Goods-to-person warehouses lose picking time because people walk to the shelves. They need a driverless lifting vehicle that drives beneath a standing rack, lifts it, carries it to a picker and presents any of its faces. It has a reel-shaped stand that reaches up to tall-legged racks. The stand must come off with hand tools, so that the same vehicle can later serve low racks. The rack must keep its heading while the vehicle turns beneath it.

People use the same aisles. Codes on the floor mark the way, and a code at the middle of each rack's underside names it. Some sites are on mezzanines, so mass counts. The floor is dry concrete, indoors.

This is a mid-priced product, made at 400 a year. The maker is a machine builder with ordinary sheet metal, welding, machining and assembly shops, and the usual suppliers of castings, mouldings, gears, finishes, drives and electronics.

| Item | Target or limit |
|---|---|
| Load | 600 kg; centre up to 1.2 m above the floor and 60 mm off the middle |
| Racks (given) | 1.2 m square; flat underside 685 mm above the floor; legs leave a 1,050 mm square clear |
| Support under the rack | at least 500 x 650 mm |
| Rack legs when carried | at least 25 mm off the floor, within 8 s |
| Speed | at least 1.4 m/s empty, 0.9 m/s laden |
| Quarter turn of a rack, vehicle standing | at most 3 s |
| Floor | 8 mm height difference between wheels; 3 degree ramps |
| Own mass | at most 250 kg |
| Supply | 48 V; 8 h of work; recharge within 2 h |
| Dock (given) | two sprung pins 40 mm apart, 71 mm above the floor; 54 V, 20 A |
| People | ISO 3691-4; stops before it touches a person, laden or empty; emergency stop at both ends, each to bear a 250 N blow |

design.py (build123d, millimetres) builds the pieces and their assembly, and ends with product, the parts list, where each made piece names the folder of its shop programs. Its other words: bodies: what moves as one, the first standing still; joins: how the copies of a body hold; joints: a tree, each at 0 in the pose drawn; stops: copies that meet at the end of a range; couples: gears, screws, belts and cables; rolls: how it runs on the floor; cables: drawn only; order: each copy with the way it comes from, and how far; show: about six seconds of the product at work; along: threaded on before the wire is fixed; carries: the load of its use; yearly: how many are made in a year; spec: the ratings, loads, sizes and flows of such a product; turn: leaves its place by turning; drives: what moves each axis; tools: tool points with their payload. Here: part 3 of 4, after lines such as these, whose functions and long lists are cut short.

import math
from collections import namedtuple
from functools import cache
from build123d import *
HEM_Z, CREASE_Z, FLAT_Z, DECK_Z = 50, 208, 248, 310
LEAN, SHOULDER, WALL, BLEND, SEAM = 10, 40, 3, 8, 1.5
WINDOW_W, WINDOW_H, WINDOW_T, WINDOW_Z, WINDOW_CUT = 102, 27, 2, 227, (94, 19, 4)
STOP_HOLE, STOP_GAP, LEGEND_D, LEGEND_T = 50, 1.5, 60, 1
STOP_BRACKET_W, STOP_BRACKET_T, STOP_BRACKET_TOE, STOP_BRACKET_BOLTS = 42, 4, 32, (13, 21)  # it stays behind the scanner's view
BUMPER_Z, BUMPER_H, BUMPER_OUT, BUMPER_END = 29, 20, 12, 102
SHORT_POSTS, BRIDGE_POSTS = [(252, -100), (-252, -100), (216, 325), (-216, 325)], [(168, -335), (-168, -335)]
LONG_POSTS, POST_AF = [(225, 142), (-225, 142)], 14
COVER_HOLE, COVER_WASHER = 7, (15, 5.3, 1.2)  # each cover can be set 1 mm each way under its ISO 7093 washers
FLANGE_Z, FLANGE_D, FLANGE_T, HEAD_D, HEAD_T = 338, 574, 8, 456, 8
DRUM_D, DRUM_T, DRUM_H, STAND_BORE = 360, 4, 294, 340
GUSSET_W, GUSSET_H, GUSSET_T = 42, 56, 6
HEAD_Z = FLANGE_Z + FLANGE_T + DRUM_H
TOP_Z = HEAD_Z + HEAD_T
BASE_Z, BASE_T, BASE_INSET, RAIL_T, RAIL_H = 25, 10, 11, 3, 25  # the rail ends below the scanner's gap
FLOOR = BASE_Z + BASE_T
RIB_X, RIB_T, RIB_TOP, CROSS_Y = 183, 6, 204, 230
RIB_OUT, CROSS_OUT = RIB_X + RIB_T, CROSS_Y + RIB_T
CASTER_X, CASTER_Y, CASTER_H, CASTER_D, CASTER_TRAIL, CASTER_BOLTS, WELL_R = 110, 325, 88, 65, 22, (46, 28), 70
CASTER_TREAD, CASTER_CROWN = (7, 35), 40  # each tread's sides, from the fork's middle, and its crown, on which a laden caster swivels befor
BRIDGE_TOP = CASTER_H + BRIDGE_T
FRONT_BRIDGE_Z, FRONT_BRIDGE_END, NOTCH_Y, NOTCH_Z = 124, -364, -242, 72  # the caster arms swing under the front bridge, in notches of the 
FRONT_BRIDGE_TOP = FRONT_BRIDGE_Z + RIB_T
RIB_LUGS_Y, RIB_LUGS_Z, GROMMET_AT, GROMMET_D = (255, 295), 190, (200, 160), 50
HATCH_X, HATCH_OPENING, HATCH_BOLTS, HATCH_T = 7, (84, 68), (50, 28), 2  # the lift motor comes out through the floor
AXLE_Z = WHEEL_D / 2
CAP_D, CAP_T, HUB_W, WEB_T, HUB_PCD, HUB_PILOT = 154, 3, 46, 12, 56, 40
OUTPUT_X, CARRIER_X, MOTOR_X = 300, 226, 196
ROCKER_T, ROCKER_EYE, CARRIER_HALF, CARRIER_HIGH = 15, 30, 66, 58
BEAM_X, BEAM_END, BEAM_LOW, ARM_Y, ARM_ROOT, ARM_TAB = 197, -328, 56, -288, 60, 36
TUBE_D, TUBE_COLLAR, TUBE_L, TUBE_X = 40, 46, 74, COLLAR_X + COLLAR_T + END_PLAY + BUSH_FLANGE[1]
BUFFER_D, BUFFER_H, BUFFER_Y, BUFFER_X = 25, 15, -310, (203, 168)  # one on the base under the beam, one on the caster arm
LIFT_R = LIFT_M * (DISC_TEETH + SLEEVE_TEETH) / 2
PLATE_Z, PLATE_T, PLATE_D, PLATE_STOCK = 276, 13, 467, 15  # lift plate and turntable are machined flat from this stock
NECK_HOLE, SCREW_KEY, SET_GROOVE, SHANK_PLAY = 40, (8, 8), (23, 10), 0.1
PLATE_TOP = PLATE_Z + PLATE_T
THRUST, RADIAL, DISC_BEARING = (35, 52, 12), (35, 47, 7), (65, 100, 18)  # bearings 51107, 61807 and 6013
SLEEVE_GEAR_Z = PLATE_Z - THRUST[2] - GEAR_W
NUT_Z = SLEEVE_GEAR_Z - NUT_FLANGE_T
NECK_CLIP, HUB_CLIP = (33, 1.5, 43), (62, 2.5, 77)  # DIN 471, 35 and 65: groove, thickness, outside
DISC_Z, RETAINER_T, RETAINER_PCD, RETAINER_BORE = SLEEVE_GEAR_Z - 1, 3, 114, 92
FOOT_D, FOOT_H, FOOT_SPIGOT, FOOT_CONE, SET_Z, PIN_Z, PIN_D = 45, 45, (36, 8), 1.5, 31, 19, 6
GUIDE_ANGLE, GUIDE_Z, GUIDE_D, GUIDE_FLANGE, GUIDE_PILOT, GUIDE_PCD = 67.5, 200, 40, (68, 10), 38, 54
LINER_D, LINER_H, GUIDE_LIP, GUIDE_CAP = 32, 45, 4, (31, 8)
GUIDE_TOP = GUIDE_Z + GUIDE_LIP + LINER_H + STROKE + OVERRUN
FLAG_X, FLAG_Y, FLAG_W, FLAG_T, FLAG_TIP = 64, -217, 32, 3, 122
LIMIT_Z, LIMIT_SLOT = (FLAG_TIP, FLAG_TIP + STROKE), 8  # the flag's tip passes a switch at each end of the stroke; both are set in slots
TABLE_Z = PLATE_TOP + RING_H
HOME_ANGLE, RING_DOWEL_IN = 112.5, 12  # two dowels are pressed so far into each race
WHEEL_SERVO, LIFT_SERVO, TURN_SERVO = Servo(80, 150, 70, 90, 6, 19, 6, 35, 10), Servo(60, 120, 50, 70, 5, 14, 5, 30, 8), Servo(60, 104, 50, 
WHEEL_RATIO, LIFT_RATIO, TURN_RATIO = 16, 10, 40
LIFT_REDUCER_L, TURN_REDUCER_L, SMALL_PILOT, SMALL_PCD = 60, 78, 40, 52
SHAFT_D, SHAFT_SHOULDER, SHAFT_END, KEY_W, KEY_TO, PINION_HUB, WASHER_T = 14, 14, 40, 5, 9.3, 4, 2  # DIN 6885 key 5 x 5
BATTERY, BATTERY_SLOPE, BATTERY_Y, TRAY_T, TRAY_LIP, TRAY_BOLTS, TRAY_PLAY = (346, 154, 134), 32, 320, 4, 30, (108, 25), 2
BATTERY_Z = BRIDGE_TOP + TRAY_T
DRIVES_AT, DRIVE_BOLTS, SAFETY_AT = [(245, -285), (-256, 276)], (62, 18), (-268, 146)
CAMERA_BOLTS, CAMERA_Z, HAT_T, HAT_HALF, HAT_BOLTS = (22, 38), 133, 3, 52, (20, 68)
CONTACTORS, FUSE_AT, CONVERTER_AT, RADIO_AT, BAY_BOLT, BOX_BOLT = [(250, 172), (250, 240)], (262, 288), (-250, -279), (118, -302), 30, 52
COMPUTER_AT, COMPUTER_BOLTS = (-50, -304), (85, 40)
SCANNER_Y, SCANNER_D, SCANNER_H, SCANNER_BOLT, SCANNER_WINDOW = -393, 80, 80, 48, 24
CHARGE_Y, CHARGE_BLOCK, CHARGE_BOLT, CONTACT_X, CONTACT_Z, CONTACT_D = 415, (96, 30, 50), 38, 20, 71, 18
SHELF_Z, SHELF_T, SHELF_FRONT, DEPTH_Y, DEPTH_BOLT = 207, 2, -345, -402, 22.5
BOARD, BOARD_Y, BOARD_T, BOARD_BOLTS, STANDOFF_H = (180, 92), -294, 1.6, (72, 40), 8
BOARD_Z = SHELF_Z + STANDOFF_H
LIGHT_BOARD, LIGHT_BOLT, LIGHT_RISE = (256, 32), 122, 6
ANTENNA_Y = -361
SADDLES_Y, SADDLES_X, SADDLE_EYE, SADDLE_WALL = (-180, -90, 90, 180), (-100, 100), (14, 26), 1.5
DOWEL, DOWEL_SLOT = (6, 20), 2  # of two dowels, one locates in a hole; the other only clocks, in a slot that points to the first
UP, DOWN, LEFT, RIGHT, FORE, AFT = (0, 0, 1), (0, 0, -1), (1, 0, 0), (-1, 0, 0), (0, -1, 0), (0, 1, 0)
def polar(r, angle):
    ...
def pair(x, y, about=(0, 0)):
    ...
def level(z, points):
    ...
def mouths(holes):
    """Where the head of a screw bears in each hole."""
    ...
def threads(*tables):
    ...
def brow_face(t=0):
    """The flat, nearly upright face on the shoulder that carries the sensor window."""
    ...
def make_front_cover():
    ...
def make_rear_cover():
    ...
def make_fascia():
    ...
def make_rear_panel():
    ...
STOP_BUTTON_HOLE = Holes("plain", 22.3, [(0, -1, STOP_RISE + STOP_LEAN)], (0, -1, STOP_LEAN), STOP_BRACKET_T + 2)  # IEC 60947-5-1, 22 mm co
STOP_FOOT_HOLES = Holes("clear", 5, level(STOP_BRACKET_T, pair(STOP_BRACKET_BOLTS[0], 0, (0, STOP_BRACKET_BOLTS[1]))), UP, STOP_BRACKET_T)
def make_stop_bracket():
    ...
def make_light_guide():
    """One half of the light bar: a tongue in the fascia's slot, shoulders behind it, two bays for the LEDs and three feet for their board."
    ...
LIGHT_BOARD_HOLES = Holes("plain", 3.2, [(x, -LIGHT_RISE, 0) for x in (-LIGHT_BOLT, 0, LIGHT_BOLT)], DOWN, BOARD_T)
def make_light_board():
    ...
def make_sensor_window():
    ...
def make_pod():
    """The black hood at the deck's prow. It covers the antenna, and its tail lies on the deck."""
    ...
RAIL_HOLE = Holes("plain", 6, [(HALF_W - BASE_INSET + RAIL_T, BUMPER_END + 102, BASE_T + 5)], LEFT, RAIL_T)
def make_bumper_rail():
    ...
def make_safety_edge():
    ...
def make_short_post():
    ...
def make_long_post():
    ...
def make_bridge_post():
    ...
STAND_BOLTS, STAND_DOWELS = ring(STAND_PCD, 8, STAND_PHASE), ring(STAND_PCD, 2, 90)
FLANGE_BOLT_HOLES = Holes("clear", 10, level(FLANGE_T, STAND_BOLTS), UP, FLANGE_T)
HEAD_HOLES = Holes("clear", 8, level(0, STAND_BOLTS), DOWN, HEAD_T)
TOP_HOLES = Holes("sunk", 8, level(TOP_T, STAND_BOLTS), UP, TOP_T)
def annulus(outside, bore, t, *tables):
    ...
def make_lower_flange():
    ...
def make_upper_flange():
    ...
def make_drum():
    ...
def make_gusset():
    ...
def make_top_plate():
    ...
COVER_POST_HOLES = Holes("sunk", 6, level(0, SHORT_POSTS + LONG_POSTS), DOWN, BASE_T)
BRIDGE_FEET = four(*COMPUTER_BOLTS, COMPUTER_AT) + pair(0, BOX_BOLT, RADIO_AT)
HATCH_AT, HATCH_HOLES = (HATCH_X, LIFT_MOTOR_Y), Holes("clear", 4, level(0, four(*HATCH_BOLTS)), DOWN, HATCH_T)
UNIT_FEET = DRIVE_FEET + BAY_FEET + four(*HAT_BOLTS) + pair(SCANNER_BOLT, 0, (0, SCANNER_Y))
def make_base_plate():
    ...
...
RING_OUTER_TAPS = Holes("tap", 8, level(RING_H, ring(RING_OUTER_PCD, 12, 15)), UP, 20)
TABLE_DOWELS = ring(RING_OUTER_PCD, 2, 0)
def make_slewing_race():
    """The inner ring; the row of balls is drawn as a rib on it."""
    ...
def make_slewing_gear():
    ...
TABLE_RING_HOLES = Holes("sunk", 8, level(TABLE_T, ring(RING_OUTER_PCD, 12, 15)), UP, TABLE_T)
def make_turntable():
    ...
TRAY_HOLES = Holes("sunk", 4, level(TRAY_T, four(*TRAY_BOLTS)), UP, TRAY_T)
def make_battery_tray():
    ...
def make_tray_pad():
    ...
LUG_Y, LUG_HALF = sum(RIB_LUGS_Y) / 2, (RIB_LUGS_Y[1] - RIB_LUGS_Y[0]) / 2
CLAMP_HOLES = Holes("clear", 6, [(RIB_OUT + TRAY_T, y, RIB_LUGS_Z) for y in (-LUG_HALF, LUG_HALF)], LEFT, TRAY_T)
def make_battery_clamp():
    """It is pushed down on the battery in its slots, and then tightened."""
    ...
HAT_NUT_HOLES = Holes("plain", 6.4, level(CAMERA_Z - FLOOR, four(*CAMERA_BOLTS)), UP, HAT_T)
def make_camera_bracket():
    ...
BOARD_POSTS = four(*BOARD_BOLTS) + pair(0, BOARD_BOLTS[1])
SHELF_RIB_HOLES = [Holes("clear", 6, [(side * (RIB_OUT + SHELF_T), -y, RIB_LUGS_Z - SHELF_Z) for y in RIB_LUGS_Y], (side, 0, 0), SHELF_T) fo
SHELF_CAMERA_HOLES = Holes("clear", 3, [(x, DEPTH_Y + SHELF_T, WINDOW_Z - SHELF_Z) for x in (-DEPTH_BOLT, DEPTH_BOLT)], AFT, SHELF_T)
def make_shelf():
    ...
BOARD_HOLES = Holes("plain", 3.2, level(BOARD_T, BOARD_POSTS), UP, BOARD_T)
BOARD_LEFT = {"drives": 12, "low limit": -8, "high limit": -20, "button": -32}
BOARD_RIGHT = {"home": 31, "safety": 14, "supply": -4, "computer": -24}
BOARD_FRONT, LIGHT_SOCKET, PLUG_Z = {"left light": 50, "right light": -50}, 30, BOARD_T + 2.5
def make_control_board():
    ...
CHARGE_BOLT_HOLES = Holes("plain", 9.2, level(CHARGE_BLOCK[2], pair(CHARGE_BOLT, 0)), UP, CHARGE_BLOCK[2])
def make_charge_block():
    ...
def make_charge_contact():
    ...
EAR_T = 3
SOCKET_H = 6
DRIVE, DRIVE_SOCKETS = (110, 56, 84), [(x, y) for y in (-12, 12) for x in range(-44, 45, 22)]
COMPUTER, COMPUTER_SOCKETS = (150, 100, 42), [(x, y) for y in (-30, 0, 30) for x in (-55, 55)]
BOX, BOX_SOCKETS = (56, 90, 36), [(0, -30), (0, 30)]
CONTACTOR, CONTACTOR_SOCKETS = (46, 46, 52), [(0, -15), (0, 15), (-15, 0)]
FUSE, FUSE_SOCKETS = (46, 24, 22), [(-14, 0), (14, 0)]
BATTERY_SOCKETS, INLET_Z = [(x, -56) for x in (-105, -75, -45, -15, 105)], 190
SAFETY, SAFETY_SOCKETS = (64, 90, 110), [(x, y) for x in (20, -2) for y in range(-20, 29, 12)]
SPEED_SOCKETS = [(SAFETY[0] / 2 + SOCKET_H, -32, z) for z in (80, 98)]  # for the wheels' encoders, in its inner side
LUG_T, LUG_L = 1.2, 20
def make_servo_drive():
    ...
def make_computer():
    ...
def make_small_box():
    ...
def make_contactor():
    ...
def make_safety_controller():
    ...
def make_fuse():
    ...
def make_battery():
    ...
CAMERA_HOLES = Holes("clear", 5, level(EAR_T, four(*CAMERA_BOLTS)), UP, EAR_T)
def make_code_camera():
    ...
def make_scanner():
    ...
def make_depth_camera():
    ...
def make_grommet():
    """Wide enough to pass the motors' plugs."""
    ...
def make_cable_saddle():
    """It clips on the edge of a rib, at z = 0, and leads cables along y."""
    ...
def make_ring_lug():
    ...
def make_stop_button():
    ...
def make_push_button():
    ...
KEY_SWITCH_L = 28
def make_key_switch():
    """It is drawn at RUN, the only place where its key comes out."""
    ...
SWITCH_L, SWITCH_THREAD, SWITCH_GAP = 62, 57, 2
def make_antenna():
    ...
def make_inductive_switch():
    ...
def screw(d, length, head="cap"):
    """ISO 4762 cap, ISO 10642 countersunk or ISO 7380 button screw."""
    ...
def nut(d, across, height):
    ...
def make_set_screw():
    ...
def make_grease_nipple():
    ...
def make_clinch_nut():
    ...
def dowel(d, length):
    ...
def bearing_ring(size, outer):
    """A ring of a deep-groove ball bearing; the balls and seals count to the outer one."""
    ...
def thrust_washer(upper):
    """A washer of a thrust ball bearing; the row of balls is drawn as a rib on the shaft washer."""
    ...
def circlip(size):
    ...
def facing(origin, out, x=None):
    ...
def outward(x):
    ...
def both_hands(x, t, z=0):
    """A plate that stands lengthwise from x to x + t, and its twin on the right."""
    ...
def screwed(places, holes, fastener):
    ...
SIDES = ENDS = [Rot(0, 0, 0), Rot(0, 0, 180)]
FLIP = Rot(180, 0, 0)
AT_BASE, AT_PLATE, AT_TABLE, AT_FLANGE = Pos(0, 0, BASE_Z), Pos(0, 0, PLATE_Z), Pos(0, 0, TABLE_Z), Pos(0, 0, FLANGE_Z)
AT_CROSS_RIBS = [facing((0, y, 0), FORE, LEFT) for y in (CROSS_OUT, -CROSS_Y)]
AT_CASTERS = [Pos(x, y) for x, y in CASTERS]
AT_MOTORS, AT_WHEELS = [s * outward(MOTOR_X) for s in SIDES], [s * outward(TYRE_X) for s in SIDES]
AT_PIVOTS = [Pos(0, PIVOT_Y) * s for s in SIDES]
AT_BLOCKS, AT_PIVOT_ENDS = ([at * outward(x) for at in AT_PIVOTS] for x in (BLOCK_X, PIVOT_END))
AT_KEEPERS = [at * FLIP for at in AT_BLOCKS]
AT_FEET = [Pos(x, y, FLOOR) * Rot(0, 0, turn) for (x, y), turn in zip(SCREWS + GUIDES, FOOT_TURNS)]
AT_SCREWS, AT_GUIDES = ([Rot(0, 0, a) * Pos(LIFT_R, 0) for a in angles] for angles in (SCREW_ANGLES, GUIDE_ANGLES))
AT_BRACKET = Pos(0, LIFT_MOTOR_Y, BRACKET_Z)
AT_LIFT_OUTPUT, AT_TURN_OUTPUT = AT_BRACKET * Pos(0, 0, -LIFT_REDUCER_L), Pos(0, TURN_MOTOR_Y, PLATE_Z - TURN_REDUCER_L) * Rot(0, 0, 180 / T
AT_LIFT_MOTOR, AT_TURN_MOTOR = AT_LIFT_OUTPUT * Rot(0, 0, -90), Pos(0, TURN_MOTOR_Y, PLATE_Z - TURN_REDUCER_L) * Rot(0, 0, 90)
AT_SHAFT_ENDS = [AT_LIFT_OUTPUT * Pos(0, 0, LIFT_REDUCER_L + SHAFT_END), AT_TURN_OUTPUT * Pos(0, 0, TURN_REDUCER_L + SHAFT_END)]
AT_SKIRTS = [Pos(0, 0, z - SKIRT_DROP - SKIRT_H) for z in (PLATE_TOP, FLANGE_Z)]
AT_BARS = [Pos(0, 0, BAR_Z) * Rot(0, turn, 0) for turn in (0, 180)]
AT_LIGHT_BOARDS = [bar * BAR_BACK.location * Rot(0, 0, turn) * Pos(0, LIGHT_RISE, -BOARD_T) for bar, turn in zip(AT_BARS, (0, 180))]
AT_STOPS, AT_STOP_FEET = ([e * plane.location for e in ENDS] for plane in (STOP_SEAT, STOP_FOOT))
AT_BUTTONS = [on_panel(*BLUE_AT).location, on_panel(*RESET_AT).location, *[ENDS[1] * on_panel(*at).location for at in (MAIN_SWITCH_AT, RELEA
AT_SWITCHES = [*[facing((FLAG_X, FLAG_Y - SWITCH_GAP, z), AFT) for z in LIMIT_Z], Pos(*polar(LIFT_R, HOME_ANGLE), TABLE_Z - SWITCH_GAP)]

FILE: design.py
SWITCH_WALLS = [(FLAG_Y - SWITCH_GAP + CROSS_Y, RIB_T)] * 2 + [(TABLE_Z - SWITCH_GAP - PLATE_TOP, PLATE_T)]
AT_PADS = [Pos(0, BATTERY_Y, BRIDGE_TOP + 20) * Rot(0, 0, 90 * k) * facing((BATTERY[k % 2] / 2 + TRAY_PLAY, 0, 0), RIGHT, AFT) for k in range(4)]
AT_CLAMPS = [Pos(0, LUG_Y) * s for s in SIDES]
AT_CONTACTS = [facing((x, CHARGE_Y + CHARGE_BLOCK[1] / 2, CONTACT_Z), AFT, UP) for x in (-CONTACT_X, CONTACT_X)]
AT_SHELF, AT_BOARD, AT_CHARGE = Pos(0, 0, SHELF_Z), Pos(0, BOARD_Y, BOARD_Z), Pos(0, CHARGE_Y, FLOOR)
AT_DRIVES, AT_RADIO = [Pos(*at, FLOOR) * s * Rot(0, 0, 90) for at, s in zip(DRIVES_AT, SIDES)], Pos(*RADIO_AT, FRONT_BRIDGE_TOP)
AT_CAMERAS, AT_HATCH = [Pos(0, 0, CAMERA_Z - HAT_T) * FLIP, Pos(0, 0, PLATE_TOP)], Pos(*HATCH_AT, BASE_Z - HATCH_T)
LANE_X, LANE_Y = RIB_X + RIB_T / 2, CROSS_Y + RIB_T / 2
AT_SADDLES = [Pos(x, y, RIB_TOP) for x in (LANE_X, -LANE_X) for y in SADDLES_Y] + [Pos(x, LANE_Y, RIB_TOP) * Rot(0, 0, 90) for x in SADDLES_X]
COVER_SCREWS = level(FLAT_Z, SHORT_POSTS + BRIDGE_POSTS) + level(DECK_Z, LONG_POSTS)
NUT_H, M8_NUT, M6_WASHER = 6, (8, 13, 6.8), (12, 6.4, 1.6)
LUG_DEPTH = CHARGE_BLOCK[1] + M8_NUT[2] + LUG_T

if __name__ == "__main__":
    side_rib, cross_rib, rail, safety_edge = make_side_rib(), make_cross_rib(), make_bumper_rail(), make_safety_edge()
    caster_plate, caster_fork, caster_wheel = make_caster_plate(), make_caster_fork(), make_caster_wheel()
    hub, tyre, cap, carrier, bush, buffer = make_wheel_hub(), make_tyre(), make_wheel_cap(), make_wheel_carrier(), make_carrier_bush(), make_buffer()
    beam, arm, tube = make_rocker_beam(), make_caster_arm(), make_rocker_tube()
    pivot_pin, pivot_washer, block, keeper = make_pivot_pin(), make_pivot_washer(), make_pivot_block(), make_pin_keeper()
    wheel_motor, wheel_rotor, wheel_reducer, wheel_sun, wheel_output = servo_case(WHEEL_SERVO), servo_rotor(WHEEL_SERVO), make_wheel_reducer(), reducer_input(WHEEL_SERVO), make_wheel_output()
    lift_screw, foot, guide_post, guide_cap = make_lift_screw(), make_post_foot(), make_guide_post(), make_guide_cap()
    guide_sleeve, liner, nut_sleeve, sleeve_gear, end_washer, skirt = make_guide_sleeve(), make_guide_liner(), make_nut_sleeve(), make_sleeve_gear(), make_end_washer(), make_skirt()
    neck_inner, neck_outer, thrust_low, thrust_high, neck_clip = bearing_ring(RADIAL, False), bearing_ring(RADIAL, True), thrust_washer(False), thrust_washer(True), circlip(NECK_CLIP)
    gusset, short_post, long_post, light_guide, light_board = make_gusset(), make_short_post(), make_long_post(), make_light_guide(), make_light_board()
    clamp, contact, servo_drive, contactor, small_box, camera = make_battery_clamp(), make_charge_contact(), make_servo_drive(), make_contactor(), make_small_box(), make_code_camera()
    stop_bracket, stop_button, legend, push_button, switch = make_stop_bracket(), make_stop_button(), annulus(LEGEND_D, STOP_BUTTON_HOLE.d, LEGEND_T), make_push_button(), make_inductive_switch()
    spring_pin, standoff, bridge_post, set_screw, nipple = annulus(PIN_D, PIN_D - 2.4, FOOT_D), annulus(4.2, 3, STANDOFF_H), make_bridge_post(), make_set_screw(), make_grease_nipple()
    grommet, saddle, lug, clinch_nut, cover_washer, tray_pad = make_grommet(), make_cable_saddle(), make_ring_lug(), make_clinch_nut(), annulus(*COVER_WASHER), make_tray_pad()
    assembly = Compound(children=[
        AT_BASE * make_base_plate(),  # Base plate-1
        *[at * side_rib for at in both_hands(RIB_X, RIB_T)],  # Side rib
        *[at * cross_rib for at in AT_CROSS_RIBS],  # Cross rib
        Pos(0, 0, CASTER_H) * make_caster_bridge(),  # Caster bridge-1

        Pos(0, 0, FRONT_BRIDGE_Z) * make_front_bridge(),  # Front bridge-1
        *[e * AT_BASE * rail for e in ENDS],  # Bumper rail
        *[e * Pos(0, 0, BUMPER_Z) * safety_edge for e in ENDS],  # Safety edge
        *[at * caster_plate for at in AT_CASTERS],  # Caster plate
        *[at * caster_fork for at in AT_CASTERS],  # Caster fork
        *[at * facing((0, CASTER_TRAIL, CASTER_D / 2), LEFT) * caster_wheel for at in AT_CASTERS],  # Caster wheel
        *screwed(AT_CASTERS, CASTER_PLATE_HOLES, screw(8, 16)),  # Caster screw
        AT_HATCH * make_motor_hatch(),  # Motor hatch-1
        *screwed([AT_HATCH], HATCH_HOLES, screw(4, 8, "button")),  # Hatch screw
        # wheel drives
        *[at * carrier for at in both_hands(CARRIER_X, ROCKER_T, AXLE_Z)],  # Wheel carrier
        *[at * beam for at in both_hands(BEAM_X, ROCKER_T, AXLE_Z)],  # Rocker beam
        *[at * arm for at in (Pos(0, 0, CASTER_H), Pos(0, 0, ARM_TOP) * Rot(0, 180, 0))],  # Caster arm
        *[at * outward(TUBE_X) * tube for at in AT_PIVOTS],  # Rocker tube
        *[at * outward(TUBE_X) * end * bush for at in AT_PIVOTS for end in (FLIP, Pos(0, 0, TUBE_L))],  # Carrier bush
        *[at * wheel_reducer for at in AT_MOTORS],  # Wheel reducer
        *[at * wheel_sun for at in AT_MOTORS],  # Wheel sun
        *[at * wheel_output for at in AT_MOTORS],  # Wheel flange
        *screwed(AT_MOTORS, WHEEL_REDUCER_HOLES, screw(6, 20)),  # Wheel reducer screw
        *[at * wheel_motor for at in AT_MOTORS],  # Wheel motor
        *[at * wheel_rotor for at in AT_MOTORS],  # Wheel rotor
        *screwed(AT_MOTORS, servo_holes(WHEEL_SERVO), screw(6, 20)),  # Wheel motor screw
        *[at * hub for at in AT_WHEELS],  # Wheel hub
        *[at * tyre for at in AT_WHEELS],  # Tyre
        *screwed(AT_WHEELS, HUB_BOLT_HOLES, screw(8, 25)),  # Wheel screw
        *[at * Pos(0, 0, HUB_W) * cap for at in AT_WHEELS],  # Wheel cap
        *screwed([at * Pos(0, 0, HUB_W) for at in AT_WHEELS], CAP_HOLES, screw(3, 10, "sunk")),  # Cap screw
        *[at * block for at in AT_BLOCKS],  # Pivot block
        *[at * pivot_pin for at in AT_BLOCKS],  # Pivot pin
        *[at * pivot_washer for at in AT_PIVOT_ENDS],  # Pivot washer
        *screwed(AT_PIVOT_ENDS, PIVOT_WASHER_HOLE, screw(8, 20)),  # Pivot screw
        *[at * keeper for at in AT_KEEPERS],  # Pin keeper
        *screwed(AT_KEEPERS, KEEPER_HOLES, screw(6, 16)),  # Keeper screw
        *[Pos(side * x, BUFFER_Y, z) * FLIP * buffer for side in (1, -1) for x, z in zip(BUFFER_X, (FLOOR, ARM_TOP))],  # Buffer
        # lift
        *[at * Pos(0, 0, SHANK_Z) * lift_screw for at in AT_SCREWS],  # Lift screw
        *[at * Pos(0, 0, SHANK_Z - FLOOR) * guide_post for at in AT_FEET[4:]],  # Guide post
        *[at * foot for at in AT_FEET],  # Post foot
        *[at * facing((-FOOT_D / 2, 0, PIN_Z), LEFT) * spring_pin for at in AT_FEET[4:]],  # Foot pin
        *[at * facing((SET_GROOVE[0] / 2 + 10, 0, SET_Z), LEFT) * set_screw for at in AT_FEET[:4]],  # Set screw
        *[at * Pos(0, 0, GUIDE_TOP) * guide_cap for at in AT_GUIDES],  # Guide cap
        *screwed([at * Pos(0, 0, GUIDE_TOP) for at in AT_GUIDES], GUIDE_CAP_HOLE, screw(8, 20, "sunk")),  # Guide cap screw
        AT_PLATE * make_lift_plate(),  # Lift plate-1
        *[at * Pos(0, 0, GUIDE_Z) * guide_sleeve for at in AT_GUIDES],  # Guide sleeve
        *[at * Pos(0, 0, GUIDE_Z + GUIDE_LIP) * liner for at in AT_GUIDES],  # Guide liner
        *screwed([AT_PLATE], PLATE_GUIDE_HOLES, annulus(*M6_WASHER)),  # Guide washer
        *screwed([AT_PLATE * Pos(0, 0, M6_WASHER[2])], PLATE_GUIDE_HOLES, screw(6, 25)),  # Guide screw
        *[at * Pos(0, 0, NUT_Z) * nut_sleeve for at in AT_SCREWS],  # Nut sleeve
        *[at * Pos(0, 0, NUT_Z) * AT_NIPPLE.location * nipple for at in AT_SCREWS],  # Grease nipple
        *[at * Pos(0, 0, SLEEVE_GEAR_Z) * sleeve_gear for at in AT_SCREWS],  # Sleeve gear
        *screwed([at * Pos(0, 0, NUT_Z) for at in AT_SCREWS], NUT_HOLES, screw(5, 25)),  # Sleeve screw
        *[at * Pos(0, 0, PLATE_Z - THRUST[2]) * thrust_low for at in AT_SCREWS],  # Thrust shaft washer
        *[at * Pos(0, 0, PLATE_Z - THRUST[2]) * thrust_high for at in AT_SCREWS],  # Thrust housing washer
        *[at * Pos(0, 0, PLATE_TOP - RADIAL[2]) * neck_inner for at in AT_SCREWS],  # Neck bearing inner
        *[at * Pos(0, 0, PLATE_TOP - RADIAL[2]) * neck_outer for at in AT_SCREWS],  # Neck bearing outer
        *[at * Pos(0, 0, PLATE_TOP + CLIP_PLAY) * neck_clip for at in AT_SCREWS],  # Neck circlip
        Pos(0, 0, DISC_Z) * make_disc_hub(),  # Disc hub-1
        *screwed([AT_PLATE], PLATE_HUB_HOLES, screw(6, 20)),  # Disc hub screw
        Pos(0, 0, DISC_Z) * make_toothed_disc(),  # Toothed disc-1
        Pos(0, 0, DISC_Z) * bearing_ring(DISC_BEARING, False),  # Disc bearing inner-1
        Pos(0, 0, DISC_Z) * bearing_ring(DISC_BEARING, True),  # Disc bearing outer-1
        Pos(0, 0, DISC_Z - HUB_CLIP[1]) * circlip(HUB_CLIP),  # Hub circlip-1
        Pos(0, 0, DISC_Z - RETAINER_T) * make_retainer(),  # Retainer-1
        *screwed([Pos(0, 0, DISC_Z - RETAINER_T)], RETAINER_HOLES, screw(5, 12)),  # Retainer screw
        AT_BRACKET * make_motor_bracket(),  # Motor bracket-1
        *screwed([AT_PLATE], PLATE_BRACKET_HOLES, screw(8, 30)),  # Bracket screw
        *[AT_BRACKET * Pos(x, y, BRACKET_H - 9) * dowel(*DOWEL) for x, y in BRACKET_DOWELS],  # Bracket dowel
        AT_LIFT_MOTOR * small_reducer(LIFT_SERVO, LIFT_REDUCER_L),  # Lift reducer-1
        AT_LIFT_MOTOR * reducer_input(LIFT_SERVO),  # Lift sun-1
        AT_LIFT_OUTPUT * small_output(LIFT_SERVO, LIFT_REDUCER_L),  # Lift output-1
        AT_LIFT_MOTOR * servo_case(LIFT_SERVO),  # Lift motor-1
        AT_LIFT_MOTOR * servo_rotor(LIFT_SERVO),  # Lift rotor-1
        AT_SHAFT_ENDS[0] * Pos(0, 0, -PINION_W) * make_lift_pinion(),  # Lift pinion-1
        *screwed([AT_BRACKET], BRACKET_REDUCER_HOLES, screw(5, 16)),  # Reducer screw
        *screwed([AT_PLATE], PLATE_REDUCER_HOLES, screw(5, 16)),  # Reducer screw
        *screwed([AT_LIFT_MOTOR, AT_TURN_MOTOR], servo_holes(LIFT_SERVO), screw(5, 16)),  # Motor screw
        *[at * end_washer for at in AT_SHAFT_ENDS],  # End washer
        *[at * Pos(0, 0, WASHER_T) * screw(5, 12, "button") for at in AT_SHAFT_ENDS],  # End screw
        AT_PLATE * make_switch_flag(),  # Switch flag-1
        *screwed([AT_PLATE], FLAG_HOLES, screw(5, 12)),  # Flag screw
        *[at * skirt for at in AT_SKIRTS],  # Skirt
        *[at * mouths(h)[0] * screw(4, 8, "button") for at in AT_SKIRTS for h in SKIRT_HOLES],  # Skirt screw
        # turntable and stand
        AT_TURN_MOTOR * small_reducer(TURN_SERVO, TURN_REDUCER_L),  # Turn reducer-1
        AT_TURN_MOTOR * reducer_input(TURN_SERVO),  # Turn sun-1
        AT_TURN_OUTPUT * small_output(TURN_SERVO, TURN_REDUCER_L),  # Turn output-1
        AT_TURN_MOTOR * servo_case(TURN_SERVO),  # Turn motor-1
        AT_TURN_MOTOR * servo_rotor(TURN_SERVO),  # Turn rotor-1
        AT_SHAFT_ENDS[1] * FLIP * make_turn_pinion(),  # Turn pinion-1
        Pos(0, 0, PLATE_TOP) * make_slewing_race(),  # Slewing race-1
        Pos(0, 0, PLATE_TOP) * make_slewing_gear(),  # Slewing gear-1
        *screwed([Pos(0, 0, PLATE_TOP)], RING_INNER_HOLES, screw(8, 35)),  # Race screw
        *[Pos(x, y, PLATE_TOP + RING_DOWEL_IN - DOWEL[1]) * dowel(*DOWEL) for x, y in RING_DOWELS],  # Race dowel
        AT_TABLE * make_turntable(),  # Turntable-1
        *screwed([AT_TABLE], TABLE_RING_HOLES, screw(8, 30, "sunk")),  # Table screw
        *[Pos(x, y, TABLE_Z - RING_DOWEL_IN) * dowel(*DOWEL) for x, y in TABLE_DOWELS],  # Table dowel
        *[Pos(x, y, TABLE_Z) * dowel(8, 20) for x, y in STAND_DOWELS],  # Stand dowel
        AT_FLANGE * make_lower_flange(),  # Lower flange-1
        AT_FLANGE * Pos(0, 0, FLANGE_T) * make_drum(),  # Drum-1
        *[Rot(0, 0, a) * facing((DRUM_D / 2, GUSSET_T / 2, FLANGE_Z + FLANGE_T), FORE, LEFT) * gusset for a in range(45, 360, 90)],  # Gusset
        Pos(0, 0, HEAD_Z) * make_upper_flange(),  # Upper flange-1
        *screwed([AT_FLANGE], FLANGE_BOLT_HOLES, screw(10, 20)),  # Stand screw
        Pos(0, 0, TOP_Z) * make_top_plate(),  # Top plate-1
        *screwed([Pos(0, 0, TOP_Z)], TOP_HOLES, screw(8, 30, "sunk")),  # Top screw
        *screwed([Pos(0, 0, HEAD_Z)], HEAD_HOLES, nut(*M8_NUT)),  # Top nut
        # shell
        make_front_cover(),  # Front cover-1
        make_rear_cover(),  # Rear cover-1
        *[Pos(x, y, FLOOR) * short_post for x, y in SHORT_POSTS],  # Short post
        *[Pos(x, y, FLOOR) * long_post for x, y in LONG_POSTS],  # Long post
        *screwed([AT_BASE], COVER_POST_HOLES, screw(6, 20, "sunk")),  # Cover post screw
        *[Pos(x, y, FRONT_BRIDGE_TOP) * bridge_post for x, y in BRIDGE_POSTS],  # Bridge post
        *screwed([Pos(0, 0, FRONT_BRIDGE_Z)], BRIDGE_POST_HOLES, screw(6, 16, "sunk")),  # Bridge post screw
        *[Pos(*p) * cover_washer for p in COVER_SCREWS],  # Cover washer
        *[Pos(x, y, z + COVER_WASHER[2]) * screw(5, 12, "button") for x, y, z in COVER_SCREWS],  # Cover screw
        make_fascia(),  # Fascia-1
        ENDS[1] * make_rear_panel(),  # Rear panel-1
        *[at * light_guide for at in AT_BARS],  # Light guide
        *[at * light_board for at in AT_LIGHT_BOARDS],  # Light board
        *screwed(AT_LIGHT_BOARDS, LIGHT_BOARD_HOLES, screw(3, 8, "button")),  # Light board screw
        brow_face().location * make_sensor_window(),  # Sensor window-1
        Pos(0, 0, FLAT_Z) * make_pod(),  # Pod-1
        Pos(0, ANTENNA_Y, FLAT_Z) * make_antenna(),  # Antenna-1
        *[at * stop_bracket for at in AT_STOP_FEET],  # Stop bracket
        *screwed(AT_STOP_FEET, STOP_FOOT_HOLES, screw(5, 12)),  # Stop bracket screw
        *[at * legend for at in AT_STOPS],  # Stop legend
        *[at * Pos(0, 0, LEGEND_T) * stop_button for at in AT_STOPS],  # Stop button
        *[at * Pos(0, 0, -STOP_BRACKET_T) * FLIP * nut(22, 27, 5) for at in AT_STOPS],  # Stop nut
        AT_BUTTONS[0] * push_button,  # Blue button-1
        AT_BUTTONS[1] * push_button,  # Reset button-1
        AT_BUTTONS[2] * push_button,  # Main switch-1
        AT_BUTTONS[3] * make_key_switch(),  # Brake release switch-1
        *[at * Pos(0, 0, -WALL - 0.08) * FLIP * nut(16, 19, 4) for at in AT_BUTTONS],  # Button nut
        # electrics
        Pos(0, BATTERY_Y, BRIDGE_TOP) * make_battery_tray(),  # Battery tray-1
        *screwed([Pos(0, BATTERY_Y, BRIDGE_TOP)], TRAY_HOLES, screw(4, 12, "sunk")),  # Tray screw
        *[at * tray_pad for at in AT_PADS],  # Tray pad
        Pos(0, BATTERY_Y, BATTERY_Z) * make_battery(),  # Battery-1
        *[at * clamp for at in AT_CLAMPS],  # Battery clamp
        *screwed(AT_CLAMPS, CLAMP_HOLES, screw(6, 10)),  # Clamp screw
        *[at * servo_drive for at in AT_DRIVES],  # Servo drive
        *[Pos(x, y, FLOOR) * contactor for x, y in CONTACTORS],  # Contactor
        Pos(*FUSE_AT, FLOOR) * make_fuse(),  # Main fuse-1
        Pos(*SAFETY_AT, FLOOR) * make_safety_controller(),  # Safety controller-1
        Pos(*CONVERTER_AT, FLOOR) * small_box,  # Converter-1
        AT_RADIO * small_box,  # Radio-1
        Pos(0, SCANNER_Y, FLOOR) * make_scanner(),  # Laser scanner-1
        Pos(0, 0, FLOOR) * make_camera_bracket(),  # Camera bracket-1
        *[Pos(x, y, FLOOR + EAR_T) * screw(5, 12) for x, y in UNIT_FEET],  # Unit screw
        *screwed([Pos(0, 0, FLOOR)], HAT_NUT_HOLES, clinch_nut),  # Clinch nut
        *[at * camera for at in AT_CAMERAS],  # Code camera
        *screwed(AT_CAMERAS, CAMERA_HOLES, screw(5, 8)),  # Camera screw
        Pos(*COMPUTER_AT, FRONT_BRIDGE_TOP) * make_computer(),  # Computer-1
        *[Pos(x, y, FRONT_BRIDGE_TOP + EAR_T) * screw(5, 8) for x, y in BRIDGE_FEET],  # Bridge screw
        *[at * switch for at in AT_SWITCHES],  # Inductive switch
        *[at * Pos(0, 0, z) * nut(12, 18, NUT_H) for at, (back, t) in zip(AT_SWITCHES, SWITCH_WALLS) for z in (-back, -back - t - NUT_H)],  # Switch nut
        AT_SHELF * make_shelf(),  # Shelf-1
        *[AT_SHELF * mouth * screw(6, 8) for h in SHELF_RIB_HOLES for mouth in mouths(h)],  # Shelf screw
        *[Pos(x, y + BOARD_Y, SHELF_Z) * standoff for x, y in BOARD_POSTS],  # Standoff
        AT_BOARD * make_control_board(),  # Control board-1
        *screwed([AT_BOARD], BOARD_HOLES, screw(3, 6, "button")),  # Board screw
        facing((0, DEPTH_Y, WINDOW_Z), FORE, LEFT) * make_depth_camera(),  # Depth camera-1
        *screwed([AT_SHELF], SHELF_CAMERA_HOLES, screw(3, 6, "button")),  # Depth camera screw
        AT_CHARGE * make_charge_block(),  # Charge block-1
        *[AT_CHARGE * Pos(x, y) * annulus(9, 6.4, CHARGE_BLOCK[2]) for x, y in pair(CHARGE_BOLT, 0)],  # Block sleeve
        *screwed([AT_CHARGE], CHARGE_BOLT_HOLES, annulus(*M6_WASHER)),  # Block washer
        *screwed([AT_CHARGE * Pos(0, 0, M6_WASHER[2])], CHARGE_BOLT_HOLES, screw(6, 60)),  # Charge block screw
        *[at * contact for at in AT_CONTACTS],  # Charge contact
        *[at * Pos(0, 0, -depth) * FLIP * nut(*M8_NUT) for depth in (CHARGE_BLOCK[1], LUG_DEPTH) for at in AT_CONTACTS],  # Contact nut
        *[at * Pos(0, 0, -LUG_DEPTH) * Rot(0, 0, turn) * lug for at, turn in zip(AT_CONTACTS, (-90, 90))],  # Ring lug
        *[s * facing((RIB_OUT, -GROMMET_AT[0], GROMMET_AT[1]), RIGHT) * grommet for s in SIDES],  # Grommet
        *[at * saddle for at in AT_SADDLES],  # Cable saddle
    ])


# ================================================================ harness
def lead(d, finish, *runs):
    """A cable. Each run is a body and the corners of its way on that body; between two runs it hangs free."""
    through = []
    for body, *corners in runs if isinstance(next(iter(runs[0])), str) else [("frame", *runs)]:
        points = [Vector(p) for p in corners]
        ways = [(b - a).normalized() for a, b in zip(points, points[1:])]
        marks = [(points[0], ways[0])]
        for corner, before, after in zip(points[1:], ways, ways[1:]):
            back = 3.3 * d * math.tan(math.radians(before.get_angle(after) / 2))
            marks += [(corner - before * back, before), (corner + after * back, after)]
        marks.append((points[-1], ways[-1]))
        through += [[body, [round(v, 2) for v in p], [round(v, 4) for v in way]] for p, way in marks]
    return {"d": d, "finish": finish, "through": through}


def plug(at, z):
    """Out of a socket on a top face, and straight up to z."""
    return [at, (at[0], at[1], z)]


def into(at, z):
    return plug(at, z)[::-1]


def sockets(place, height, points):
    return [tuple((place * Pos(x, y, height + SOCKET_H)).position) for x, y in points]


def beside(at, x):
    """One of two leads on a terminal."""
    return at[0] + x, at[1], at[2]


def lane(side, column, row, *ys):
    """Along the top of a side rib, through its saddles; column 1 is the outer one."""
    return [(side * (LANE_X + column * LANE_PITCH / 2), y, ROWS[row]) for y in ys]


def across(column, row, *xs):
    """Along the top of the rear cross rib; column 1 is the rear one."""
    return [(x, LANE_Y + column * LANE_PITCH / 2, ROWS[row]) for x in xs]


def to_safety(column, row, socket):
    """From the front, along the right rib to the safety controller."""
    return [*lane(-1, column, row, -10 * column), *into(GUARD[socket], ROWS[row])]


def from_board(name, x):
    """Out of a socket on a side edge of the control board, and along the shelf to x."""
    y = BOARD_Y + (BOARD_LEFT | BOARD_RIGHT)[name]
    return [(math.copysign(BOARD[0] / 2, x), y, SHELF_RUN), (x, y, SHELF_RUN)]


def behind(place, length, reach):
    """Out of the back of a button."""
    return [(place * Pos(0, 0, -s)).position for s in (length, length + reach)]


def from_tail(place, length, reach, z):
    tail, corner = behind(place, length, reach)
    return [tail, *plug(tuple(corner), z)]


def light_lead(place, x):
    start = (place * Pos(LIGHT_SOCKET, LIGHT_BOARD[1] / 2, PLUG_Z)).position
    return lead(4, SIGNAL, start, (start.X, start.Y, 186), (x, -372, 186), (x, -372, SHELF_RUN), (x, BOARD_Y - BOARD[1] / 2, SHELF_RUN))


def motor_leads(k, hand, place, s, power, bights):
    """From a drive through its grommet: power with brake, and encoder, to a wheel motor on its rocker and to a motor on the lift frame.
    bights: x and rise of the corners that each of the last two has on the lift frame."""
    side, cables = 1 - 2 * k, []
    for n, (wheel_d, d, colour, z) in enumerate(((11, power, MOTOR, GROMMET_AT[1] + 7), (5, 5, FEEDBACK, GROMMET_AT[1] - 8))):
        wheel, frame = ((at * Pos(*servo_sockets(servo)[n])).position for at, servo in ((AT_MOTORS[k], WHEEL_SERVO), (place, s)))
        near, far = DRIVE_PLUGS[k][1 - n][:2]
        inside, wheel_y, y = side * (RIB_X - 22), -side * (GROMMET_AT[0] - 2), -side * (GROMMET_AT[0] + 11)
        fixed = ("frame", *plug(near, z), (side * (RIB_OUT + 26), wheel_y, z), (inside, wheel_y, z), (inside, -side * 135, z))
        cables.append(lead(wheel_d, colour, fixed, (f"{hand} carrier", (wheel.X + side * 14, -side * 38, 185), *into(tuple(wheel), 185))))
        bight = [(side * x, frame.Y, frame.Z + rise) for x, rise in bights[n]]
        cables.append(lead(d, colour, ("frame", *plug(far, z), (side * (RIB_OUT + 16), y, z), (side * (RIB_X - 4), y, z)), ("lift", *bight, frame)))
    return cables


def speed_lead(k, hand, socket):
    """From the second output of a wheel's encoder, through a window of the right rib, to the safety controller."""
    x, y, z = (AT_MOTORS[k] * Pos(*servo_sockets(WHEEL_SERVO)[1])).position
    end = (Pos(*SAFETY_AT, FLOOR) * Pos(*socket)).position
    return lead(5, FEEDBACK, (f"{hand} carrier", *plug((x, y + 6, z), 166), (x - 10, 45, 166)), ("frame", (x - 60, end.Y, end.Z), end))


RED, BLUE, MOTOR, FEEDBACK, SIGNAL, NETWORK, YELLOW = "red rubber", "#1f3f9a rubber", "#e86a10 rubber", "#2f8a3c rubber", "grey rubber", "#1c8a8a rubber", "yellow rubber"
SHELF_RUN, LANE_PITCH = BOARD_Z + PLUG_Z, 6.3
ROWS = [RIB_TOP + 7 + row * LANE_PITCH for row in range(4)]
# The inner and the outer row of sockets on each drive, counted from the wheel.
DRIVE_PLUGS = [[sockets(at, DRIVE[2], row)[::-1] for row in (DRIVE_SOCKETS[5:], DRIVE_SOCKETS[:5])] for at in AT_DRIVES]
(FRONT_INNER, FRONT_OUTER), (REAR_INNER, REAR_OUTER) = DRIVE_PLUGS
PACK_MINUS, PACK_CAN, PACK_SWITCH, PACK_LOGIC, PACK_PLUS = sockets(Pos(0, BATTERY_Y, BATTERY_Z), BATTERY[2], BATTERY_SOCKETS)
K2, K1 = (sockets(Pos(*at, FLOOR), CONTACTOR[2], CONTACTOR_SOCKETS) for at in CONTACTORS)
FUSE_ENDS, PORTS = sockets(Pos(*FUSE_AT, FLOOR), FUSE[2], FUSE_SOCKETS), sockets(Pos(*COMPUTER_AT, FRONT_BRIDGE_TOP), COMPUTER[2], COMPUTER_SOCKETS)

CONVERTER_ENDS, RADIO_ENDS = (sockets(at, BOX[2], BOX_SOCKETS) for at in (Pos(*CONVERTER_AT, FLOOR), AT_RADIO))
GUARD, SCANNER_TOP = sockets(Pos(*SAFETY_AT, FLOOR), SAFETY[2], SAFETY_SOCKETS), FLOOR + SCANNER_H
EDGE_X, EDGE_Y, EDGE_Z = RAIL_HOLE.at[0][0], RAIL_HOLE.at[0][1], BASE_Z + RAIL_HOLE.at[0][2]
LUG_AT_Y, INLET_Y = CHARGE_Y + CHARGE_BLOCK[1] / 2 - LUG_DEPTH + LUG_T / 2, BATTERY_Y + BATTERY[1] / 2 + SOCKET_H
CHARGE_WAY = [(CONTACT_X + LUG_L, LUG_AT_Y, CONTACT_Z), (62, LUG_AT_Y, CONTACT_Z), (62, 414, 92), *[(CONTACT_X, y, z) for y, z in ((421, 160), (421, INLET_Z), (INLET_Y, INLET_Z))]]
LIMIT_TAIL, HOME = FLAG_Y - SWITCH_GAP - SWITCH_L, polar(LIFT_R, HOME_ANGLE)

# Rails
#   48 V drives, 40 A rated, 100 A peak, all 10 mm2: battery > main fuse 80 A > contactor 1 > contactor 2 > each drive; minus: battery > rear drive > front drive.
#   48 V logic, 4 A: the battery's own fused outlet > converter. It stays on through a stop.
#   24 V, 6 A: converter > control board, which fuses each branch below what its plug and lead bear: safety controller, with scanner, contactor coils
#     and brakes, 3 A; computer 2 A; the drives' logic 1 A; light bars 0.75 A; switches and blue button 0.5 A; its own logic 0.5 A.
#   5 V, 1 A and 3.3 V, 0.3 A: made on the control board.
#   Charging, 54 V 20 A, 6 mm2: the two contacts > the battery's charge inlet, which is dead until the dock's voltage is on it.
# Motors (each has a screened power lead of three phases, earth and two brake cores, and an encoder lead; a wheel's encoder has a second, to the safety controller)
#   front drive: left wheel, 20 A in 4 mm2, and lift, 11 A in 1.5 mm2.   rear drive: right wheel, 20 A in 4 mm2, and turntable, 6 A in 1 mm2.
# Stop circuit, all on the safety controller; neither the control board nor the computer has a part in it.
#   Safe inputs, 14 of 20: both stop buttons and the key switch, each on two pulse-tested channels; the scanner's two outputs and its warning; the contactors'
#     mirror contacts, one each; the reset button; both safety edges, through their end resistors. Both wheels' encoders give it speed and direction.
#   Safe outputs, 11 of 12: each contactor's coil; four lines that choose the scanner's field; and, to the rear drive and on to the front one, two channels of
#     safe torque off, quick stop, 24 V for the wheels' brakes and 24 V for the other two. Signal outputs, 2 of 4: RUN and SLOW, to the board.
#   Fields: it chooses one by the measured speed, 0.15 m ahead of the bumper up to 0.1 m/s, 0.5 m up to 0.5, 1.2 m up to 1.0 and 2.7 m up to 1.6, and 100 beyond
#     each side of the body. Each holds 0.25 s of response, 0.1 m of scanner error and a stop at 0.6 m/s2, which a brake 10% weak gives 816 kg down a 3 degree ramp.
#     A longer warning field sets SLOW first. The robot runs 1.6 m/s empty and 1.0 m/s laden, but the fields do not rely on the load being known.
#   Limits: backing, or turning with the bumper's corner, at over 0.1 m/s is a fault, as is running at over 1.6 m/s. From 0.1 m/s it stops within an edge's 12 mm.
#   Controlled stop (SS1), for a field, a stop button or a passed limit: the motors brake at 1.2 m/s2, with 2.4 N m at most, and feed the battery. Only at
#     standstill do the brakes close and the torque go off. After a field it drives on when that has been clear for 2 s; otherwise the contactors open until reset.
#   Stop on the brakes, only for an edge, a lost supply or a controlled stop that falls under 0.6 m/s2: all outputs drop at once. Laden, the brakes give 1.3 m/s2
#     (1.5 if 20% strong); each takes 180 J from 1.0 m/s, 310 J down the ramp and 460 J from 1.6 m/s, and is rated for 500 J.
#   Brake release: at PUSH the key switch's positively opening contacts break both contactors' coil feeds, so the robot cannot drive, and the key stays in.
#     The controller opens the wheels' brakes only if the key is turned after 2 s of standstill. A stop button, an edge or 0.5 m/s closes them until it is turned anew.
#   The two limit switches, the home switch and the blue button are inputs of the board; the main switch wakes the battery.
# Data: CAN from the computer through the board and both drives to the battery; its two ends hold the terminators.
#   Code cameras and radio hang on the computer's powered Ethernet, the scanner on its fourth port, the depth camera on its USB.
# The leads to a cover are 400 mm longer than drawn and tied up in a loop, so that it is drawn off before they are unplugged
CABLES = [
    # supply
    lead(6, RED, *plug(PACK_PLUS, 266), (220, 215, 266), (220, 215, 175), (*FUSE_ENDS[0][:2], 140), FUSE_ENDS[0]),
    lead(6, RED, *plug(FUSE_ENDS[1], 120), *into(K1[1], 120)),
    lead(5.5, RED, *plug(K1[0], 118), *into(K2[1], 118)),
    lead(6, RED, *plug(beside(K2[0], 3.5), ROWS[1]), *lane(1, 1, 1, K2[0][1], -205), *into(FRONT_INNER[2], ROWS[1])),
    lead(6, RED, *plug(beside(K2[0], -3.5), 175), (204, 205, 175), *across(1, 0, 204, -215), *into(REAR_INNER[2], ROWS[0])),
    lead(6, BLUE, *plug(PACK_MINUS, 264), (-222, 218, 264), (-222, 218, 190), *into(REAR_INNER[3], 190)),
    lead(6, BLUE, *plug(REAR_OUTER[2], ROWS[2]), *across(0, 2, -225), *lane(1, -1, 2, LANE_Y, -200), *into(FRONT_OUTER[2], ROWS[2])),
    lead(5, "black rubber", *plug(PACK_LOGIC, 293), (-120, 244, 293), (-LANE_X - LANE_PITCH / 2, 205, 293), *lane(-1, 1, 0, 205, -110), (-215, -150, ROWS[0]), *into(CONVERTER_ENDS[1], 150)),
    lead(5, "black rubber", *from_board("supply", -215), *into(CONVERTER_ENDS[0], SHELF_RUN)),
    *[lead(5, colour, *[(side * x, y, z) for x, y, z in CHARGE_WAY]) for colour, side in ((RED, -1), (BLUE, 1))],
    lead(4, SIGNAL, *from_tail(AT_BUTTONS[2], 24, 15, 200), (-203, 320, 200), (-203, 225, 200), (-210, 205, 200), (-210, 205, 282), *into(PACK_SWITCH, 282)),
    # drives
    *motor_leads(0, "left", AT_LIFT_MOTOR, LIFT_SERVO, 9, [[(84, 26), (72, 0)], [(94, 56), (94, 0)]]),  # they come down inboard of the pivot block
    *motor_leads(1, "right", AT_TURN_MOTOR, TURN_SERVO, 8, [[(100, -14), (58, 0)]] * 2),
    lead(5, NETWORK, *from_board("drives", 200), *into(FRONT_INNER[4], 210)),
    lead(6, NETWORK, *plug(FRONT_OUTER[3], ROWS[3]), *lane(1, -1, 3, -205, LANE_Y), *across(0, 3, -225), *into(REAR_OUTER[3], ROWS[3])),
    lead(4, NETWORK, *plug(PACK_CAN, 273), (-232, 203, 273), (-232, 203, 178), (-232, 285, 178), *into(REAR_INNER[4], 178)),
    # stop circuit
    lead(4, YELLOW, *from_board("safety", -LANE_X + LANE_PITCH / 2), *to_safety(-1, 1, 0)),
    lead(2.5, YELLOW, *behind(AT_BUTTONS[1], 24, 10), (120, -371, 120), (-140, -368, 120), (-140, -360, ROWS[2]), *lane(-1, -1, 2, -285), *to_safety(-1, 2, 1)),
    lead(6, YELLOW, *plug((-15, SCANNER_Y + 7, SCANNER_TOP), 150), (-132, -361, 150), (-142, -338, ROWS[3]), *lane(-1, -1, 3, -285), *to_safety(-1, 3, 7)),
    lead(4, YELLOW, (-EDGE_X, -EDGE_Y, EDGE_Z), (-288, -EDGE_Y, EDGE_Z), (-288, -EDGE_Y, 180), (-215, -232, ROWS[2]), *lane(-1, 1, 2, -200), *to_safety(1, 2, 5)),
    lead(4, YELLOW, *from_tail(AT_STOPS[0], 27, 15, ROWS[3]), *to_safety(1, 3, 6)),
    lead(4, YELLOW, (EDGE_X, EDGE_Y, EDGE_Z), (288, EDGE_Y, EDGE_Z), (288, EDGE_Y, 195), *across(-1, 0, 220, -198), (-198, 180, ROWS[0]), *into(GUARD[4], ROWS[0])),
    lead(4, YELLOW, *from_tail(AT_STOPS[1], 27, 15, 200), (202, 320, 200), (202, 265, 200), *across(1, 1, 202, -204), (-204, 170, ROWS[1]), *into(GUARD[3], ROWS[1])),
    lead(4, YELLOW, *plug(K1[2], ROWS[1]), *across(-1, 1, 205, -198), (-198, 160, ROWS[1]), *into(GUARD[2], ROWS[1])),
    lead(3, YELLOW, *plug((K1[2][0], K1[2][1] - 4, K1[2][2]), 110), *into(K2[2], 110)),
    lead(4, YELLOW, *from_tail(AT_BUTTONS[3], KEY_SWITCH_L, 14, 200), (-256, 310, 200), (-256, 190, 200), *into(GUARD[8], 200)),
    lead(6, YELLOW, *plug(REAR_OUTER[4], 188), (-256, 295, 188), (-256, 205, 188), *into(GUARD[9], 188)),
    speed_lead(0, "left", SPEED_SOCKETS[0]),
    speed_lead(1, "right", SPEED_SOCKETS[1]),
    # switches and lights
    lead(4, SIGNAL, (FLAG_X, LIMIT_TAIL, LIMIT_Z[0]), (FLAG_X, -296, LIMIT_Z[0]), (76, -296, 190), *into((165, -314, SHELF_RUN), 190), *from_board("low limit", 135)[::-1]),
    lead(4, SIGNAL, (FLAG_X, LIMIT_TAIL, LIMIT_Z[1]), (FLAG_X, -318, LIMIT_Z[1]), *into((145, -324, SHELF_RUN), LIMIT_Z[1]), *from_board("high limit", 120)[::-1]),
    lead(4, SIGNAL, ("frame", *from_board("home", -170), *lane(-1, -1, 0, -215, 205), (-155, 212, ROWS[0]), (-125, 195, 195)), ("lift", (*HOME, 235), (*HOME, TABLE_Z - SWITCH_GAP - SWITCH_L))),
    lead(3, SIGNAL, *from_tail(AT_BUTTONS[0], 24, 19, SHELF_RUN), *from_board("button", 112)[::-1]),
    *[light_lead(place, x) for place, x in zip(AT_LIGHT_BOARDS, BOARD_FRONT.values())],
    # computer
    lead(4, NETWORK, *from_board("computer", -158), (-158, -318, 192), *into(PORTS[2], 192)),
    lead(5, NETWORK, *plug((0, SCANNER_Y + 7, SCANNER_TOP), 198), *into(PORTS[1], 198)),
    lead(4, "black rubber", *plug((-30, DEPTH_Y - 12, WINDOW_Z - 12.5), 198), *into(PORTS[0], 198)),
    lead(5, NETWORK, *plug((0, -10, CAMERA_Z - HAT_T), 174), (-45, -140, 174), (-45, -215, 174), *into(PORTS[5], 205)),
    lead(5, NETWORK, ("lift", (0, 0, PLATE_TOP), (0, 0, 225)), ("frame", (-70, -90, 200), (-108, -120, 185), (-108, -215, 176), *into(PORTS[4], 205))),
    lead(5, NETWORK, *plug(RADIO_ENDS[1], 199), *into(PORTS[3], 199)),
    lead(3, "black rubber", *plug(RADIO_ENDS[0], 196), (80, ANTENNA_Y, 196), (80, ANTENNA_Y, 232), *into((0, ANTENNA_Y, FLAT_Z), 232)),
]


# ================================================================ product
ORANGE, BLACK, FRAME_GREY, ZINC, ALU = "#f0801e paint", "#1b1c1f paint", "dark grey paint", "zinc steel", "aluminium"
S235, S355, DC01, C45, FREE_STEEL = "mild steel S235", "structural steel S355", "steel DC01", "steel C45", "free-cutting steel 11SMnPb30"
AL6061, BRONZE, ALLOY_STEEL, CASE_STEEL = "aluminium 6061-T6", "phosphor bronze", "alloy steel 42CrMo4", "case-hardening steel 16MnCr5"

MADE = {
    "Base plate": (S355, FRAME_GREY), "Side rib": (S355, FRAME_GREY), "Cross rib": (S355, FRAME_GREY), "Caster bridge": (S355, FRAME_GREY), "Front bridge": (S355, FRAME_GREY), "Bumper rail": (S235, FRAME_GREY),
    "Motor hatch": (DC01, ZINC), "Stop bracket": (S235, ZINC),
    "Wheel hub": (AL6061, ALU), "Tyre": ("rubber", "#2b2d2c rubber"), "Wheel cap": ("aluminium 5052-H32", BLACK),
    "Wheel carrier": (S355, FRAME_GREY), "Rocker beam": (S355, FRAME_GREY), "Caster arm": (S355, FRAME_GREY), "Rocker tube": (S355, FRAME_GREY),
    "Pivot pin": (ALLOY_STEEL, "steel"), "Pivot block": (S355, FRAME_GREY), "Pin keeper": (S235, ZINC), "Pivot washer": (S235, ZINC),
    "Lift screw": (C45, "steel"), "Guide post": (C45, "steel"), "Post foot": (S355, FRAME_GREY), "Guide cap": (S355, ZINC),
    "Lift plate": (S355, BLACK), "Guide sleeve": (AL6061, ALU), "Guide liner": (BRONZE, "bronze"), "Nut sleeve": (BRONZE, "bronze"), "Sleeve gear": (C45, "blackened steel"),
    "Disc hub": (FREE_STEEL, "blackened steel"), "Toothed disc": (C45, "blackened steel"), "Retainer": (S235, ZINC), "Motor bracket": (AL6061, ALU),
    "Lift pinion": (CASE_STEEL, "blackened steel"), "Turn pinion": (CASE_STEEL, "blackened steel"), "End washer": (S235, ZINC), "Switch flag": (S235, ZINC), "Skirt": (DC01, BLACK),
    "Turntable": (AL6061, BLACK), "Lower flange": (S355, BLACK), "Drum": (S355, BLACK), "Gusset": (S355, BLACK), "Upper flange": (S355, BLACK), "Top plate": (AL6061, BLACK),
    "Front cover": ("ABS", ORANGE), "Rear cover": ("ABS", ORANGE), "Short post": (AL6061, ALU), "Long post": (AL6061, ALU), "Bridge post": (AL6061, ALU),
    "Fascia": ("ABS", "#2a2226 plastic"), "Rear panel": ("ABS", "#2a2226 plastic"), "Light guide": ("acrylic", "#ffd75a plastic"), "Light board": ("FR4", "white plastic"),
    "Sensor window": ("acrylic", "#15151a plastic"), "Pod": ("ABS", "black plastic"),
    "Battery tray": (S235, ZINC), "Battery clamp": (S235, ZINC), "Camera bracket": (S235, ZINC), "Shelf": (DC01, ZINC), "Control board": ("FR4", "green plastic"),
    "Charge block": ("acetal (POM)", "black plastic"), "Charge contact": ("copper", "nickel"),
}
# Screws in metal are set with medium threadlocker; those of the covers, the boards and the contacts are left dry.
STANDARD = {
    "ISO4762 M5x8": ["Camera screw", "Bridge screw"], "ISO4762 M5x12": ["Retainer screw", "Flag screw", "Unit screw", "Stop bracket screw"],
    "ISO4762 M5x16": ["Reducer screw", "Motor screw"], "ISO4762 M5x25": ["Sleeve screw"], "ISO4762 M6x8": ["Shelf screw"], "ISO4762 M6x10": ["Clamp screw"], "ISO4762 M6x16": ["Keeper screw"],
    "ISO4762 M6x20": ["Wheel reducer screw", "Wheel motor screw", "Disc hub screw"], "ISO4762 M6x25": ["Guide screw"], "ISO4762 M6x60": ["Charge block screw"],
    "ISO4762 M8x16": ["Caster screw"], "ISO4762 M8x25": ["Wheel screw"], "ISO7380 M4x8": ["Hatch screw"], "CLINCH M5": ["Clinch nut"], "ISO4026 M8x10": ["Set screw"],
    "ISO4762 M8x30": ["Bracket screw"], "ISO4762 M8x35": ["Race screw"], "ISO4762 M8x20": ["Pivot screw"],
    "ISO10642 M6x16": ["Bridge post screw"], "ISO10642 M6x20": ["Cover post screw"], "ISO10642 M8x20": ["Guide cap screw"], "ISO10642 M8x30": ["Table screw"],
    "ISO7380 M3x6": ["Board screw", "Depth camera screw"], "ISO7380 M3x8": ["Light board screw"], "ISO7380 M5x12": ["Cover screw", "End screw"],
    "ISO4032 M8": ["Contact nut"], "ISO7089 M6": ["Block washer", "Guide washer"], "ISO4035 M12x1": ["Switch nut"], "ISO2338 6x20": ["Bracket dowel", "Race dowel", "Table dowel"], "ISO10642 M4x12": ["Tray screw"], "STANDOFF M3x8": ["Standoff"],
}
BLACKENED = {"Stand screw": "ISO4762 M10x20", "Top screw": "ISO10642 M8x30", "Top nut": "ISO4032 M8", "Cap screw": "ISO10642 M3x10", "Skirt screw": "ISO7380 M4x8", "Stand dowel": "ISO2338 8x20"}


def unit(name, finish, grams, material="steel", **more):
    return {"bought": name, "finish": finish, "grams": grams, "material": material, **more}


def thread(male, d, pitch, start, end):
    return [{"male": male, "d": d, "pitch": pitch, "from": (0, 0, start), "to": (0, 0, end)}]


def servo(watts, newton_metres, frame, brake="1.3 N m", encoder="17-bit encoder"):
    return f"servo motor 48 V {watts} W, {newton_metres} N m at 3000 rpm, frame {frame}, with 24 V spring brake of {brake} and {encoder}"


WHEEL_MOTOR = servo(750, 2.39, 80, "2.4 N m for emergency stops of 500 J", "17-bit safety encoder, PL d, with a second sine-cosine output")
LIFT_MOTOR, TURN_MOTOR = servo(400, 1.27, 60), servo(200, 0.64, 60)
WHEEL_REDUCER = f"planetary wheel reducer {WHEEL_RATIO}:1, size 90, flange output on taper roller bearings, lip seal, clamp hub input"
LIFT_REDUCER, TURN_REDUCER = (f"planetary reducer {ratio}:1, size 60, keyed shaft on taper roller bearings for 3.2 kN across it, clamp hub input" for ratio in (LIFT_RATIO, TURN_RATIO))
CASTER, SLEWING_RING = f"twin-wheel swivel caster 65 mm, polyurethane treads crowned R{CASTER_CROWN}, ball bearings, 350 kg", "four-point ball slewing ring 200 x 345 x 35, sealed, hardened outer gear m2.5 z136"
THRUST_BEARING, NECK_BEARING, HUB_BEARING = "thrust ball bearing 51107, 35 x 52 x 12", "ball bearing 61807-2RS, 35 x 47 x 7", "ball bearing 6013-2RS, 65 x 100 x 18"
BOUGHT = {
    "Safety edge": unit("safety edge 20 x 20, EPDM with a contact strip and an 8.2 kohm end resistor, 24 V, adhesive foot, made to length", "#202022 rubber", 450, "rubber EPDM"),
    "Caster plate": unit(CASTER, "blackened steel", 620), "Caster fork": unit(CASTER, "blackened steel", 430), "Caster wheel": unit(CASTER, "#4a1c1c plastic", 520),
    "Wheel reducer": unit(WHEEL_REDUCER, "steel", 1900, threads=threads(adapter_taps(WHEEL_SERVO))), "Wheel sun": unit(WHEEL_REDUCER, "steel", 170),
    "Wheel flange": unit(WHEEL_REDUCER, "steel", 1600, threads=threads(WHEEL_OUTPUT_TAPS)),
    "Wheel motor": unit(WHEEL_MOTOR, "black paint", 2300, AL6061), "Wheel rotor": unit(WHEEL_MOTOR, "steel", 1000),
    "Lift reducer": unit(LIFT_REDUCER, ALU, 800, threads=threads(adapter_taps(LIFT_SERVO), face_taps(LIFT_REDUCER_L))), "Lift sun": unit(LIFT_REDUCER, "steel", 100),
    "Lift output": unit(LIFT_REDUCER, "steel", 230, threads=threads(shaft_tap(LIFT_REDUCER_L))),
    "Lift motor": unit(LIFT_MOTOR, "black paint", 1250, AL6061), "Lift rotor": unit(LIFT_MOTOR, "steel", 450),
    "Turn reducer": unit(TURN_REDUCER, ALU, 960, threads=threads(adapter_taps(TURN_SERVO), face_taps(TURN_REDUCER_L))), "Turn sun": unit(TURN_REDUCER, "steel", 100),
    "Turn output": unit(TURN_REDUCER, "steel", 380, threads=threads(shaft_tap(TURN_REDUCER_L))),
    "Turn motor": unit(TURN_MOTOR, "black paint", 1000, AL6061), "Turn rotor": unit(TURN_MOTOR, "steel", 350),
    "Slewing race": unit(SLEWING_RING, "steel", 5900), "Slewing gear": unit(SLEWING_RING, "steel", 7200, threads=threads(RING_OUTER_TAPS)),
    "Thrust shaft washer": unit(THRUST_BEARING, "steel", 52), "Thrust housing washer": unit(THRUST_BEARING, "steel", 28),
